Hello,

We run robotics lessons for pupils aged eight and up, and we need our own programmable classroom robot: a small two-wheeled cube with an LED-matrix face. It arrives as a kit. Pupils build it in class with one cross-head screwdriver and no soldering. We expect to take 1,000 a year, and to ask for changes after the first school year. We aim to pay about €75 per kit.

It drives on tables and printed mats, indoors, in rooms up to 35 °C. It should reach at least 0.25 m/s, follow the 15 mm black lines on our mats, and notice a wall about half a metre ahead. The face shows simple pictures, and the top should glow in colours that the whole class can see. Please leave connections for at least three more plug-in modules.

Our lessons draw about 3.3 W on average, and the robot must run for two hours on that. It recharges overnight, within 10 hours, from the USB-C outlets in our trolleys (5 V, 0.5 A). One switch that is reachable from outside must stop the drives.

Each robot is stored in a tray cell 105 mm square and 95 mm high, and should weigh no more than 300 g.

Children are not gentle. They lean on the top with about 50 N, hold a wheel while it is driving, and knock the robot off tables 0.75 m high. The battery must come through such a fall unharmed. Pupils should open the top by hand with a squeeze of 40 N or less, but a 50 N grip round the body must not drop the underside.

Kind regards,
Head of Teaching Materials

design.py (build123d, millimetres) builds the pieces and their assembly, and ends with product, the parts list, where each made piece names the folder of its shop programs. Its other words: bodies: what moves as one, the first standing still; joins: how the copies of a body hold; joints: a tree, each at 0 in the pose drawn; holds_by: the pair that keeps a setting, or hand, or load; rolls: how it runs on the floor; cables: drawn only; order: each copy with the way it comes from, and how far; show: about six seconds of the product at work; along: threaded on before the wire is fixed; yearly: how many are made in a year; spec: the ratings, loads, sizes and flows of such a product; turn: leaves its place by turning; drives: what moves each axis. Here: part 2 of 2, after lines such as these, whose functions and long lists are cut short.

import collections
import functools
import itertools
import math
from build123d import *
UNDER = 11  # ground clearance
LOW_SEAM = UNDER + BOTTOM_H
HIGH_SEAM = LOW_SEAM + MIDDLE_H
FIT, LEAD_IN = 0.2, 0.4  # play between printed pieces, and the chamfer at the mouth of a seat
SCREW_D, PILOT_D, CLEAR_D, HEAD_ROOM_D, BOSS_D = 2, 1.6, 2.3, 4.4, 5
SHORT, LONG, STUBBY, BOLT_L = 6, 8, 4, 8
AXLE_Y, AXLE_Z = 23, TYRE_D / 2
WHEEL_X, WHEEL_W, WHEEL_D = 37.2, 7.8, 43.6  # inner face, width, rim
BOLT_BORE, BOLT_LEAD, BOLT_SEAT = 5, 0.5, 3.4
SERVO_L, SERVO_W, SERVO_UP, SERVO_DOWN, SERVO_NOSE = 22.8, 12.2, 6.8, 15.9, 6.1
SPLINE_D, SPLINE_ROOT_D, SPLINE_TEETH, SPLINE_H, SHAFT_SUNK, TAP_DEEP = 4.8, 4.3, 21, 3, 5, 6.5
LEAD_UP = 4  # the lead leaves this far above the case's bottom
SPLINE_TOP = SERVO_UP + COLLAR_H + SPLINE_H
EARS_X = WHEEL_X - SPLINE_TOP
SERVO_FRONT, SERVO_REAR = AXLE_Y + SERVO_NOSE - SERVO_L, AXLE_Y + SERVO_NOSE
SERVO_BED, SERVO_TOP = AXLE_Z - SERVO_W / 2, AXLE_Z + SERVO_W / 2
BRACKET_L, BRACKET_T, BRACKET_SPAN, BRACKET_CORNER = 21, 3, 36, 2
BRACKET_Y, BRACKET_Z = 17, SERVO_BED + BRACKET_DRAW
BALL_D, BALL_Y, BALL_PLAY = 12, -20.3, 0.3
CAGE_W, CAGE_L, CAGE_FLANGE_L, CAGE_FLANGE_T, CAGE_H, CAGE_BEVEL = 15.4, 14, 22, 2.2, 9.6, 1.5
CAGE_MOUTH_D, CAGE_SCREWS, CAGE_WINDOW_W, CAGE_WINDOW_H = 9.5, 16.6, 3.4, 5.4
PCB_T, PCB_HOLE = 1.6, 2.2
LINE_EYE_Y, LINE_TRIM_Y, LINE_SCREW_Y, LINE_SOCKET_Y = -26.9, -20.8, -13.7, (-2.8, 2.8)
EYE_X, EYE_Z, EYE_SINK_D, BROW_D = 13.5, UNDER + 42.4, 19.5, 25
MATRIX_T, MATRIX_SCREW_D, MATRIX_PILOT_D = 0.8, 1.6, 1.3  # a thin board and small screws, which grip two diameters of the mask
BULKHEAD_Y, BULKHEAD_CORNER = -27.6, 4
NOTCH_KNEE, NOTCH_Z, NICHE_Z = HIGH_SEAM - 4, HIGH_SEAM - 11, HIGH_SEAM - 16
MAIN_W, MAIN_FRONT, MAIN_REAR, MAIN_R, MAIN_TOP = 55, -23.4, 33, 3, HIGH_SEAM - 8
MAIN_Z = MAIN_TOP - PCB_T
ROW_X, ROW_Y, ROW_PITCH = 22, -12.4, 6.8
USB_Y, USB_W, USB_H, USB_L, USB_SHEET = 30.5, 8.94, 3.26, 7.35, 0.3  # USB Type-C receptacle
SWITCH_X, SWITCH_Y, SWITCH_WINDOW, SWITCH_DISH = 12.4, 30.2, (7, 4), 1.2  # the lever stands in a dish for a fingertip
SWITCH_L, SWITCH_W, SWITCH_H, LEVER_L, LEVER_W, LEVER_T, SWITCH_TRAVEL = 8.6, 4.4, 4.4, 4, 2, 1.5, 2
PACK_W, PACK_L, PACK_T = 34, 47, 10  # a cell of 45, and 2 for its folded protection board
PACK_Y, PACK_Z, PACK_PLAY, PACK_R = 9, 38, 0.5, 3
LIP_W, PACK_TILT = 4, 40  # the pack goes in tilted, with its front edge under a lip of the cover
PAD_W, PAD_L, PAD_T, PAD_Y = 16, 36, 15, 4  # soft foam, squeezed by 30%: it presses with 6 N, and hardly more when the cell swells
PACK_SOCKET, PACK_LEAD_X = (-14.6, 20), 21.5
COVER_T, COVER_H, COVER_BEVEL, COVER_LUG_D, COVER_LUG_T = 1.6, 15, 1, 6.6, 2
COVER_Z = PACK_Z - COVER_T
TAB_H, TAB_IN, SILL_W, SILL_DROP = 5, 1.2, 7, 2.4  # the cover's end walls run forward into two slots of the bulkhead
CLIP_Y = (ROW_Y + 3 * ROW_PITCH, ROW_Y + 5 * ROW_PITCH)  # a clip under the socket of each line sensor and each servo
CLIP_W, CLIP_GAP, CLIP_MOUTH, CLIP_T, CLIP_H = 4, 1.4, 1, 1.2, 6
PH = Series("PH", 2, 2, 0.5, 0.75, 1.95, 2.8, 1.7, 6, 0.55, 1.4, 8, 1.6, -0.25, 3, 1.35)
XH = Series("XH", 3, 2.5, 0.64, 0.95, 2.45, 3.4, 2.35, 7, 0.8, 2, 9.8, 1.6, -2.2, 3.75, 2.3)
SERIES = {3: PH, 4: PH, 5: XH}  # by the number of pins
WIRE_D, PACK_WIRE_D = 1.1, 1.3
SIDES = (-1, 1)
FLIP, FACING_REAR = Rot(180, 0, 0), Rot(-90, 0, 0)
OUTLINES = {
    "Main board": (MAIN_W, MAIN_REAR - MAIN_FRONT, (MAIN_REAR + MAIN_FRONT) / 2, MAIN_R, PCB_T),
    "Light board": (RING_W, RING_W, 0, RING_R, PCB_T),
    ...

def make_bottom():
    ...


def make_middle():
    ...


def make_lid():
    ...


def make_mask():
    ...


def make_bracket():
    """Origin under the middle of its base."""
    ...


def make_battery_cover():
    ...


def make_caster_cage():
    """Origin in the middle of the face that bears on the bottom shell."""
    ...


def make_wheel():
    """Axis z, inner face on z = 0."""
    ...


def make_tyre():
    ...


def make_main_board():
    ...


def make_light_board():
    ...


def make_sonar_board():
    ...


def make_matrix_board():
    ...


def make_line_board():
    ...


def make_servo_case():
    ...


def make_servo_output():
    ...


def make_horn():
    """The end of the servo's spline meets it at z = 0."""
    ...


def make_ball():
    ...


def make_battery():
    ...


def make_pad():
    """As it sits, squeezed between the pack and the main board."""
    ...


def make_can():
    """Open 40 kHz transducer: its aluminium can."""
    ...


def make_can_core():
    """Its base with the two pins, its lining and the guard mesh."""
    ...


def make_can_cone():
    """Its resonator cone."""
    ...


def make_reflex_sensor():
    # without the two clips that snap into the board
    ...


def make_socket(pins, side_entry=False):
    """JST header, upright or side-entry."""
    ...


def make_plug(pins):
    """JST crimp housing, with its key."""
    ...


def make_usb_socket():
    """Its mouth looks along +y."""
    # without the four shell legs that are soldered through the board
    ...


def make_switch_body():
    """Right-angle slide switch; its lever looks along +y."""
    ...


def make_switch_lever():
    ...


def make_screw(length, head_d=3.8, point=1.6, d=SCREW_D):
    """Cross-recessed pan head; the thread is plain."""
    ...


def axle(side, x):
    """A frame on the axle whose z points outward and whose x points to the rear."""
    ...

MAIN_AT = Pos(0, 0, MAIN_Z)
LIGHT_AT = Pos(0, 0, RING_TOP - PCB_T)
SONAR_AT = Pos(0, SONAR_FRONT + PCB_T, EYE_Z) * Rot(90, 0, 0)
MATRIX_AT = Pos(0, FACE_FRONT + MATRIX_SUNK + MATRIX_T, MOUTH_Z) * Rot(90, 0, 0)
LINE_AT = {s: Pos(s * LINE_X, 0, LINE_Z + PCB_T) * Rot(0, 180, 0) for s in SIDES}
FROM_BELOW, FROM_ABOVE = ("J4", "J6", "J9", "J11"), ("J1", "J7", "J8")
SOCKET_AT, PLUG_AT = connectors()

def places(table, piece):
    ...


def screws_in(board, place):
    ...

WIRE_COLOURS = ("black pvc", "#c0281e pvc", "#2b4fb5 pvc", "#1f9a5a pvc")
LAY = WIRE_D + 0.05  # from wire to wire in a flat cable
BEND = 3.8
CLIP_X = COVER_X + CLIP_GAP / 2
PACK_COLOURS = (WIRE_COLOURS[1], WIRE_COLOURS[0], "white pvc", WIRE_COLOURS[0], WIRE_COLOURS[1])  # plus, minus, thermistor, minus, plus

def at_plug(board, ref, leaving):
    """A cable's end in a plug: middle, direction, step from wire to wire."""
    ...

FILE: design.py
def flat_cable(wires, stations, d=WIRE_D, colours=WIRE_COLOURS):
    """One entry a wire, side by side through the stations."""
    return [{"d": d, "finish": colours[k],
             "through": [["chassis", [round(v, 2) for v in Vector(at) + Vector(step) * (k - (wires - 1) / 2)], [round(v, 3) for v in Vector(way).normalized()]]
                         for at, way, step in stations]} for k in range(wires)]


def over_the_edge(side, ref):
    """Up through a clip of the battery cover, between the main board and the side wall, and over into a socket of its row."""
    end = at_plug("Main board-1", ref, False)
    y, rise = end[0].Y, ROW_X + 2 * BEND + PH.pitch / 2
    return [*[((side * CLIP_X, y, z), (0, 0, 1), (0, LAY, 0)) for z in (COVER_Z + 0.8, COVER_Z + CLIP_H)],
            *[((side * rise, y, z), (0, 0, 1), (0, LAY, 0)) for z in (MAIN_Z - 2, end[0].Z)],
            ((side * (ROW_X + rise) / 2, y, end[0].Z + (rise - ROW_X) / 2), (-side, 0, 0), (PH.pitch / 2, 0.8 * LAY, -side * PH.pitch / 2)), end]


def servo_lead(side, ref):
    """Out behind the servo, up, and forward over its case to the clip."""
    x, y, over = EARS_X - SERVO_DOWN + LEAD_UP, SERVO_REAR + BEND, (SERVO_TOP + COVER_Z) / 2
    return flat_cable(3, [((side * x, SERVO_REAR - 0.5, AXLE_Z), (0, 1, 0), (0, 0, side * LAY)), ((side * (x + BEND), y, AXLE_Z), (side, 0, 0), (0, 0, side * LAY)),
                          ((side * (x + 2 * BEND + LAY), y, AXLE_Z + BEND + LAY), (0, 0, 1), (-LAY, 0, 0)),
                          ((side * (x + 2 * BEND + 2 * LAY), y - BEND - 0.5, over), (0, -1, 0), (-LAY, 0, 0)),
                          ((side * (x + 3 * BEND), CLIP_Y[1] + 1.5, over), (side, -1, 0), (-0.8, -side * 0.8, 0)), *over_the_edge(side, ref)])


def line_cable(side, board, ref):
    return flat_cable(3, [at_plug(board, "J1", True), ((side * 19, 2, COVER_Z - 2.6), (side, 1, 0), (0.8, -side * 0.8, 0)), *over_the_edge(side, ref)])


def cables():
    behind = BULKHEAD_Y - WIRE_D / 2 - 0.3  # between the distance sensor and the bulkhead
    arch, sill, riser = HIGH_SEAM + 5, LOW_SEAM - 0.6, -3
    matrix = at_plug("Matrix board-1", "J1", True)
    return [
        *servo_lead(-1, "J11"), *servo_lead(1, "J6"), *line_cable(-1, "Line board-1", "J9"), *line_cable(1, "Line board-2", "J4"),
        *flat_cable(4, [at_plug("Sonar board-1", "J1", True), ((4, -23, arch - 0.4), (1, 1, 0), (1.8, 0, 0)), ((17, -17.6, arch), (1, 1, 0), (1.8, 0, 0)),
                        at_plug("Main board-1", "J1", False)]),
        *flat_cable(4, [matrix, ((riser, matrix[0].Y, sill), (0, 0, 1), (LAY, 0, 0)), ((riser, matrix[0].Y + BEND, sill + BEND), (0, 1, 0), (LAY, 0, 0)),
                        ((riser, behind - BEND, sill + BEND), (0, 1, 0), (LAY, 0, 0)), ((riser, behind, sill + 2 * BEND), (0, 0, 1), (LAY, 0, 0)),
                        ((-9, behind, NOTCH_Z), (0, 0, 1), (LAY, 0, 0)), ((-9, behind, HIGH_SEAM - 1), (0, 0, 1), (LAY, 0, 0)), ((-11, -22.5, arch - 1), (-1, 2, 0), (1.4, 0, 0)),
                        ((-19, -11, arch), (-1, 2, 0), (1.7, 0, 0)), at_plug("Main board-1", "J7", False)]),
        # the lid's cable lies in a loop, so that the lid can be lifted and unplugged
        *flat_cable(3, [at_plug("Light board-1", "J1", True), ((6.5, 24, arch - 1.5), (1, 0, 0), (0, -LAY, 0)), ((12.5, 17, arch - 3), (0, -1, 0), (-LAY, 0, 0)),
                        ((12.5, 5, arch - 3.5), (0, -1, 0), (-LAY, 0, 0)), ((5, -2.5, arch - 3.5), (-1, 0, 0), (0, LAY, 0)), ((-5, -1, arch - 2), (-6, 1, 1), (0, 0.8, -0.8)),
                        ((-15.5, ROW_Y + 2 * ROW_PITCH, arch), (-1, 0, 0), (0, 0, -1.5)), at_plug("Main board-1", "J8", False)]),
        *flat_cable(5, [at_plug("Main board-1", "BT1", True), ((PACK_LEAD_X - 5, PACK_SOCKET[1] - 1, MAIN_Z - XH.side_z), (1, 0, 0), (0, -1.5, 0)),
                        ((PACK_LEAD_X, PACK_SOCKET[1] - 1, PACK_Z + PACK_T), (0, 0, -1), (0, -1.5, 0))], PACK_WIRE_D, PACK_COLOURS),
    ]


if __name__ == "__main__":
    wheel, tyre, horn, case, output, line_board = make_wheel(), make_tyre(), make_horn(), make_servo_case(), make_servo_output(), make_line_board()
    can, core, cone, reflex = make_can(), make_can_core(), make_can_cone(), make_reflex_sensor()
    short, long, stubby, bolt = make_screw(SHORT), make_screw(LONG), make_screw(STUBBY, 3.2, 0.2, MATRIX_SCREW_D), make_screw(BOLT_L, 4, 0.25)
    header = {(pins, side): make_socket(pins, side) for pins, side in ((3, False), (4, False), (3, True), (4, True), (5, True))}
    plug = {pins: make_plug(pins) for pins in SERIES}
    eyes = [SONAR_AT * Pos(s * EYE_X, 0, PCB_T) for s in SIDES]
    switch_at = Pos(SWITCH_X, SWITCH_Y, MAIN_TOP)
    assembly = Compound(children=[
        Location() * make_bottom(),  # Bottom shell-1
        Location() * make_middle(),  # Middle shell-1
        Location() * make_lid(),  # Lid-1
        Location() * make_mask(),  # Face-1
        Pos(0, BRACKET_Y, BRACKET_Z) * make_bracket(),  # Servo bracket-1
        Location() * make_battery_cover(),  # Battery cover-1
        Pos(0, BALL_Y, UNDER) * make_caster_cage(),  # Caster cage-1
        Pos(0, BALL_Y, BALL_D / 2) * make_ball(),  # Ball-1
        *[axle(s, EARS_X) * case for s in SIDES],  # Servo case
        *[axle(s, EARS_X) * output for s in SIDES],  # Servo output
        *[axle(s, WHEEL_X) * horn for s in SIDES],  # Horn
        *[axle(s, WHEEL_X) * wheel for s in SIDES],  # Wheel
        *[axle(s, WHEEL_X + WHEEL_W / 2) * tyre for s in SIDES],  # Tyre
        *[axle(s, WHEEL_X + BOLT_SEAT) * bolt for s in SIDES],  # Wheel bolt
        Pos(0, PACK_Y, PACK_Z) * make_battery(),  # Battery-1
        Pos(0, PAD_Y, PACK_Z + PACK_T) * make_pad(),  # Battery pad-1
        MAIN_AT * make_main_board(),  # Main board-1
        LIGHT_AT * make_light_board(),  # Light board-1
        SONAR_AT * make_sonar_board(),  # Sonar board-1
        MATRIX_AT * make_matrix_board(),  # Matrix board-1
        *[LINE_AT[s] * line_board for s in SIDES],  # Line board
        *[LINE_AT[s] * Pos(0, LINE_EYE_Y, PCB_T) * reflex for s in SIDES],  # Reflex sensor
        *[at * can for at in eyes],  # Transducer can
        *[at * core for at in eyes],  # Transducer core
        *[at * cone for at in eyes],  # Transducer cone
        Pos(0, USB_Y, MAIN_TOP) * make_usb_socket(),  # USB socket-1
        switch_at * make_switch_body(),  # Switch body-1
        switch_at * make_switch_lever(),  # Switch lever-1
        *[at * header[3, False] for at in places(SOCKET_AT, "Socket 3P")],  # Socket 3P
        *[at * header[4, False] for at in places(SOCKET_AT, "Socket 4P")],  # Socket 4P
        *[at * header[3, True] for at in places(SOCKET_AT, "Side socket 3P")],  # Side socket 3P
        *[at * header[4, True] for at in places(SOCKET_AT, "Side socket 4P")],  # Side socket 4P
        *[at * header[5, True] for at in places(SOCKET_AT, "Side socket 5P")],  # Side socket 5P
        *[at * plug[3] for at in places(PLUG_AT, "Plug 3P")],  # Plug 3P
        *[at * plug[4] for at in places(PLUG_AT, "Plug 4P")],  # Plug 4P
        *[at * plug[5] for at in places(PLUG_AT, "Plug 5P")],  # Plug 5P
        *[at * short for s in SIDES for at in screws_in("Line board", LINE_AT[s])],  # Short screw
        *[at * short for at in screws_in("Main board", MAIN_AT)[:2]],  # Short screw
        *[at * short for at in screws_in("Sonar board", SONAR_AT)],  # Short screw
        *[at * short for at in screws_in("Light board", LIGHT_AT)],  # Short screw
        *[at * stubby for at in screws_in("Matrix board", MATRIX_AT)],  # Matrix screw
        Pos(0, BRACKET_Y, BRACKET_Z + BRACKET_T) * long,  # Long screw-1

        *[Pos(0, BALL_Y + s * CAGE_SCREWS / 2, UNDER - CAGE_FLANGE_T) * FLIP * long for s in SIDES],  # Long screw
        *[at * long for at in screws_in("Main board", Pos(0, 0, MAIN_Z - COVER_LUG_T))[2:]],  # Long screw
    ])


def copies(piece, first, last):
    return [f"{piece}-{k}" for k in range(first, last + 1)]


def sockets_of(board):
    return [name for (owner, _), (name, _) in SOCKET_AT.items() if owner == board]


def plug_in(board, ref="J1"):
    """The step that pushes a plug home."""
    name, at = PLUG_AT[board, ref]
    return {"put": [name], "from": [round(v) for v in Plane(at).z_dir], "travel": 7}


def put(names, way, travel):
    return {"put": names, "from": way, "travel": travel}


UP, DOWN, FRONT, REAR = [0, 0, 1], [0, 0, -1], [0, -1, 0], [0, 1, 0]
GREY, BLUE = "#b4b5b6 plastic", "#1a6cc8 plastic"
SERVO = "continuous-rotation micro servo 13 g, metal gears, 5 V, 0.22 N m, 110 rpm, 0.8 A stalled, 3-wire lead"
TRANSDUCER = "ultrasonic transducer 40 kHz, 16 x 12, open type, with a translucent base"
SWITCH = "right-angle slide switch OS102011MA1Q, SPDT, 12 V 0.1 A"
WHEELS = (("right wheel", -1, 1), ("left wheel", 1, 2))


def header_piece(pins, entry):
    jst = SERIES[pins]
    code = f"{entry}{pins}B-{jst.name}-{'K' if jst is PH else 'A'}"
    return {"bought": f"JST {jst.name} socket {code}, {jst.amps} A a contact", "material": "PA6", "finish": "white plastic", "grams": 0.25 if jst is PH else 0.7}


def plug_piece(pins):
    jst = SERIES[pins]
    code = f"{'PHR' if jst is PH else 'XHP'}-{pins}"
    return {"bought": f"JST {jst.name} plug {code} with crimp contacts, {jst.amps} A a contact", "material": "PA6", "finish": "white plastic", "grams": 0.2 if jst is PH else 0.6}


product = {
    "name": "Two-wheeled classroom robot with LED-matrix face",
    "yearly": 1000,
    "pieces": {
        "Bottom shell": {"folder": "bottom_shell", "material": "PLA", "finish": GREY},
        "Middle shell": {"folder": "middle_shell", "material": "PLA", "finish": BLUE},
        "Lid": {"folder": "lid", "material": "PLA", "finish": GREY},
        "Face": {"folder": "face", "material": "PLA", "finish": GREY},
        "Servo bracket": {"folder": "servo_bracket", "material": "PLA", "finish": GREY},
        "Battery cover": {"folder": "battery_cover", "material": "PLA", "finish": BLUE},
        "Caster cage": {"folder": "caster_cage", "material": "PLA", "finish": GREY},
        "Wheel": {"folder": "wheel", "material": "PLA", "finish": GREY},
        "Tyre": {"folder": "tyre", "material": "silicone", "finish": "#1a6cc8 rubber"},
        **{name: {"folder": name.lower().replace(" ", "_"), "material": "FR4", "finish": "#173f8f plastic"} for name in OUTLINES},
        "Ball": {"bought": f"BALL {BALL_D}", "finish": "chrome"},
        "Servo case": {"bought": SERVO, "material": "PA6-GF30", "finish": "black plastic", "grams": 12.3},
        "Servo output": {"bought": SERVO, "material": "brass", "finish": "brass", "grams": 0.9,
                         "threads": [{"male": False, "d": SCREW_D, "pitch": 0.4, "from": [0, 0, SPLINE_TOP], "to": [0, 0, SPLINE_TOP - TAP_DEEP]}]},
        "Horn": {"bought": "cross horn for a 21-tooth 4.8 mm spline", "material": "acetal (POM)", "finish": "white plastic", "grams": 0.5},
        "Battery": {"bought": f"lithium polymer pack 103445, {PACK_T} x {PACK_W} x {PACK_L}, 3.7 V, 1800 mAh, 3C (5.4 A), with protection board, 10k thermistor and 5-wire lead of AWG 22",
                    "material": "foil pouch, lithium polymer", "finish": "black plastic", "grams": 33},
        "Battery pad": {"bought": f"self-adhesive pad of soft open-cell foam, 10 kPa, {PAD_W} x {PAD_L} x {PAD_T}", "material": "polyurethane foam", "finish": "black foam", "grams": 0.2},
        "Reflex sensor": {"bought": "reflective infrared sensor TCRT5000", "material": "PC", "finish": "black plastic", "grams": 0.5},
        "Transducer can": {"bought": TRANSDUCER, "material": "aluminium", "finish": "aluminium", "grams": 1.1},
        "Transducer core": {"bought": TRANSDUCER, "material": "ABS", "finish": "black plastic", "grams": 1},
        "Transducer cone": {"bought": TRANSDUCER, "material": "aluminium", "finish": "aluminium", "grams": 0.05},
        "USB socket": {"bought": "USB Type-C receptacle, 16 contacts, 5 V 3 A", "material": "stainless steel 304", "finish": "stainless steel", "grams": 0.8},
        "Switch body": {"bought": SWITCH, "material": "zinc steel", "finish": "zinc steel", "grams": 0.37},
        "Switch lever": {"bought": SWITCH, "material": "acetal (POM)", "finish": "black plastic", "grams": 0.04},
        **{f"Socket {n}P": header_piece(n, "B") for n in (3, 4)},
        **{f"Side socket {n}P": header_piece(n, "S") for n in SERIES},
        **{f"Plug {n}P": plug_piece(n) for n in SERIES},
        "Short screw": {"bought": f"TAPPING {SCREW_D}x{SHORT}"},
        "Long screw": {"bought": f"TAPPING {SCREW_D}x{LONG}"},
        "Matrix screw": {"bought": f"thread-forming screw for plastics {MATRIX_SCREW_D} x {STUBBY}, pan head, cross recess, flat end", "material": "zinc steel", "finish": "zinc steel", "grams": 0.1,
                         "threads": [{"male": True, "d": MATRIX_SCREW_D, "pitch": -0.67, "from": [0, 0, 0], "to": [0, 0, -STUBBY]}]},
        "Wheel bolt": {"bought": f"ISO7045 M{SCREW_D}x{BOLT_L}"},  # bought with a locking patch on its thread
    },
    "bodies": {
        "chassis": ["Bottom shell-1"],
        **{name: [f"{piece}-{k}" for piece in ("Servo output", "Horn", "Wheel", "Tyre", "Wheel bolt")] for name, _, k in WHEELS},
        "caster ball": ["Ball-1"],
        "switch lever": ["Switch lever-1"],
    },
    "joins": [
        ["Middle shell-1", "Bottom shell-1", "snap"], ["Lid-1", "Middle shell-1", "snap"],
        *[[f"Tyre-{k}", f"Wheel-{k}", "press"] for k in (1, 2)],  # drawn as moulded; stretched 2% onto its seat, it stands 0.3 prouder
        ["Battery pad-1", "Battery-1", "glue"],
        *[[name, board, "solder"] for (board, _), (name, _) in SOCKET_AT.items()],
        *[[name, SOCKET_AT[key][0], "press"] for key, (name, _) in PLUG_AT.items()],  # a friction lock that a hand undoes
        *[[f"Reflex sensor-{k}", f"Line board-{k}", "solder"] for k in (1, 2)],
        *[[f"Transducer core-{k}", "Sonar board-1", "solder"] for k in (1, 2)],
        ["USB socket-1", "Main board-1", "solder"], ["Switch body-1", "Main board-1", "solder"],
    ],
    "joints": [
        *[{"name": name, "type": "hinge", "on": "chassis", "moves": name, "at": [s * WHEEL_X, AXLE_Y, AXLE_Z], "axis": [1, 0, 0]} for name, s, _ in WHEELS],
        {"name": "caster", "type": "ball", "on": "chassis", "moves": "caster ball", "at": [0, BALL_Y, BALL_D / 2], "axis": [1, 0, 0]},
        {"name": "master switch", "type": "slide", "on": "chassis", "moves": "switch lever", "at": [SWITCH_X, SWITCH_Y, MAIN_TOP + SWITCH_H / 2],
         "axis": [1, 0, 0], "range": [0, SWITCH_TRAVEL], "holds_by": ["Switch body-1", "Switch lever-1"]},
    ],
    "drives": [{"joint": name, "by": [f"Servo case-{k}", f"Servo output-{k}"], "rated": 0.07, "peak": 0.22, "speed": 660, "brake": False} for name, _, k in WHEELS],
    "rolls": {"along": FRONT, "wheels": [[name, f"Tyre-{k}"] for name, _, k in WHEELS] + [["caster.turn", "Ball-1"]]},
    # Rails, all on the main board:
    #   VBUS    5 V, 0.5 A from the USB socket: 0.15 A for the controller, and 0.35 A for the BQ24074, which feeds VSYS first and charges with the rest.
    #           A TVS array clamps the two data lines at the socket
    #   VBAT    3.7 V from the 5.4 A pack, by two wires and two 3 A contacts a pole at BT1 (6 A); the fifth wire is its thermistor.
    #           The resettable fuse F1 holds 3 A and trips by 6 A. Peak: 13.4 W, which is 4.4 A at half charge and 4.8 A nearly flat (0.15 ohm)
    #   VSYS    4.4 V from the charger while USB covers the load, or else VBAT through the transistor Q5 or the diode beside it
    #   VDRIVE  VSYS behind the transistor Q1; the master switch opens it, and so stops the drives and the lights
    #   +5V     5 V, 3 A from the TPS61022 boost converter, with 220 uF: the servos take 0.4 A running and 1.6 A at a start or stall, the controller 0.2 A;
    #           at full white the lid takes 0.2 A and the sonar 0.11 A, the matrix's own limiter passes 0.25 A, and the line sensors take 0.04 A: 2.4 A in all.
    #           Every module socket has ground on pin 1 and this rail on pin 2, so that swapped leads do no harm
    #   +3V3    3.3 V, 0.6 A from the AP2112K: controller, USB bridge and buzzer. It is fed by +5V, which holds while the cell sags,
    #           or by VBUS, so that the robot is programmed and shows its charge with the drives dead or the cell flat
    # Drives, sensors and lights:
    #   left servo    own H-bridge, pulses from IO13, +5V, 3-wire lead to J6
    #   right servo   own H-bridge, pulses from IO16, +5V, 3-wire lead to J11
    #   sonar         pings by itself; echo pulse at 3.4 V to IO33, eye lights from IO32, +5V, 4-wire cable to J1
    #   line sensors  analogue inputs IO35 (left) and IO34 (right), +5V, 3-wire cables to J4 and J9; a regulator on each keeps its outputs to 3.3 V
    #   matrix        data from IO22, +5V, 4-wire cable to J7, with one wire spare; a thermal switch on it cuts the pixels at 45 C
    #   lid light     data from IO19, +5V, 3-wire cable to J8
    # Each board with pixels lifts their data to 5 V with a buffer of its own.
    # There are no brakes, encoders or fans, and no cable crosses a moving joint. Reset, boot and mute are pressed with the lid off.
    # The leads have spare length for plugging in, and each plug is crimped to its lead; here the wires take the short way
    "cables": cables(),
    "order": [
        {"put": ["Bottom shell-1"]},
        *[{"put": [f"Servo case-{k}", f"Servo output-{k}"], "path": [[-s * 4, 0, 0], [0, 0, 25]]} for _, s, k in WHEELS],
        put(["Servo bracket-1"], UP, 20), put(["Long screw-1"], UP, 20),
        *[step for k in (1, 2) for step in (
            {"group": f"line sensor {k}", "steps": [{"put": [f"Line board-{k}"]}, put([f"Reflex sensor-{k}"], DOWN, 6), put(sockets_of(f"Line board-{k}"), UP, 6)]},
            put([f"@line sensor {k}"], UP, 25), put([f"Short screw-{k}"], UP, 20), plug_in(f"Line board-{k}"))],
        put(["Ball-1"], DOWN, 10), put(["Caster cage-1"], DOWN, 15), put(copies("Long screw", 2, 3), DOWN, 18),
        *[step for name, s, k in WHEELS for step in (
            {"group": name, "steps": [{"put": [f"Wheel-{k}"]}, put([f"Tyre-{k}"], [s, 0, 0], 10), put([f"Horn-{k}"], [-s, 0, 0], 6)]},
            put([f"@{name}"], [s, 0, 0], 10), put([f"Wheel bolt-{k}"], [s, 0, 0], 15))],
        {"group": "controller", "steps": [
            {"put": ["Main board-1"]}, put(["USB socket-1"], UP, 6), put(["Switch body-1", "Switch lever-1"], UP, 6),
            put(sockets_of("Main board-1")[:-1], UP, 6), put(sockets_of("Main board-1")[-1:], DOWN, 6)]},
        {"group": "battery", "steps": [
            {"put": ["Battery cover-1"]},
            {**put(["Battery-1"], [0, math.cos(math.radians(PACK_TILT)), math.sin(math.radians(PACK_TILT))], PACK_L),
             "turn": {"at": [0, PACK_Y - PACK_W / 2 + PACK_R, PACK_Z + PACK_T - PACK_R], "axis": [1, 0, 0], "angle": PACK_TILT}},
            put(["Battery pad-1"], UP, 6)]},
        {"group": "middle", "steps": [
            {"put": ["Middle shell-1"]}, {"put": ["@controller"], "path": [[0, -2, 0], [0, 0, -42]]}, put(copies("Short screw", 3, 4), DOWN, 35),
            # the battery is plugged in while the board's underside lies open
            plug_in("Main board-1", "BT1"), {"put": ["@battery"], "path": [[0, TAB_IN + FIT / 2, 0], [0, 0, -36]]}, put(copies("Long screw", 4, 5), DOWN, 35),
            # with the shells still side by side, the four leads from the bottom go up the chutes to their sockets, and into the cover's clips
            *[plug_in("Main board-1", ref) for ref in FROM_BELOW]]},
        put(["@middle"], UP, 15),
        {"group": "sonar", "steps": [
            {"put": ["Sonar board-1"]}, *[put([f"Transducer {part}-{k}" for part in ("can", "core", "cone")], FRONT, 6) for k in (1, 2)],
            put(sockets_of("Sonar board-1"), REAR, 6), plug_in("Sonar board-1")]},
        {"group": "matrix", "steps": [{"put": ["Matrix board-1"]}, put(sockets_of("Matrix board-1"), REAR, 6), plug_in("Matrix board-1")]},
        {"group": "face", "steps": [
            {"put": ["Face-1"]}, put(["@matrix"], REAR, 18), put(copies("Matrix screw", 1, 4), REAR, 18),
            put(["@sonar"], REAR, 18), put(copies("Short screw", 5, 8), REAR, 10)]},
        put(["@face"], UP, 62),
        *[plug_in("Main board-1", ref) for ref in FROM_ABOVE],
        {"group": "light", "steps": [{"put": ["Light board-1"]}, put(sockets_of("Light board-1"), DOWN, 6), plug_in("Light board-1")]},
        {"group": "lid", "steps": [{"put": ["Lid-1"]}, put(["@light"], DOWN, 20), put(copies("Short screw", 9, 12), DOWN, 22)]},
        put(["@lid"], UP, 15),
    ],
    "show": [
        {"move": {"master switch": SWITCH_TRAVEL}, "seconds": 0.4}, {"light": True, "seconds": 0.6},
        {"move": {"roll": 200}, "seconds": 2}, {"move": {"roll": -100}, "seconds": 2}, {"move": {"roll": 0}, "seconds": 1},
    ],
    "spec": {"size": [90, 94, 84], "grams": 245, "volts": 3.7, "watts": 3.3, "run_hours": 2},
}
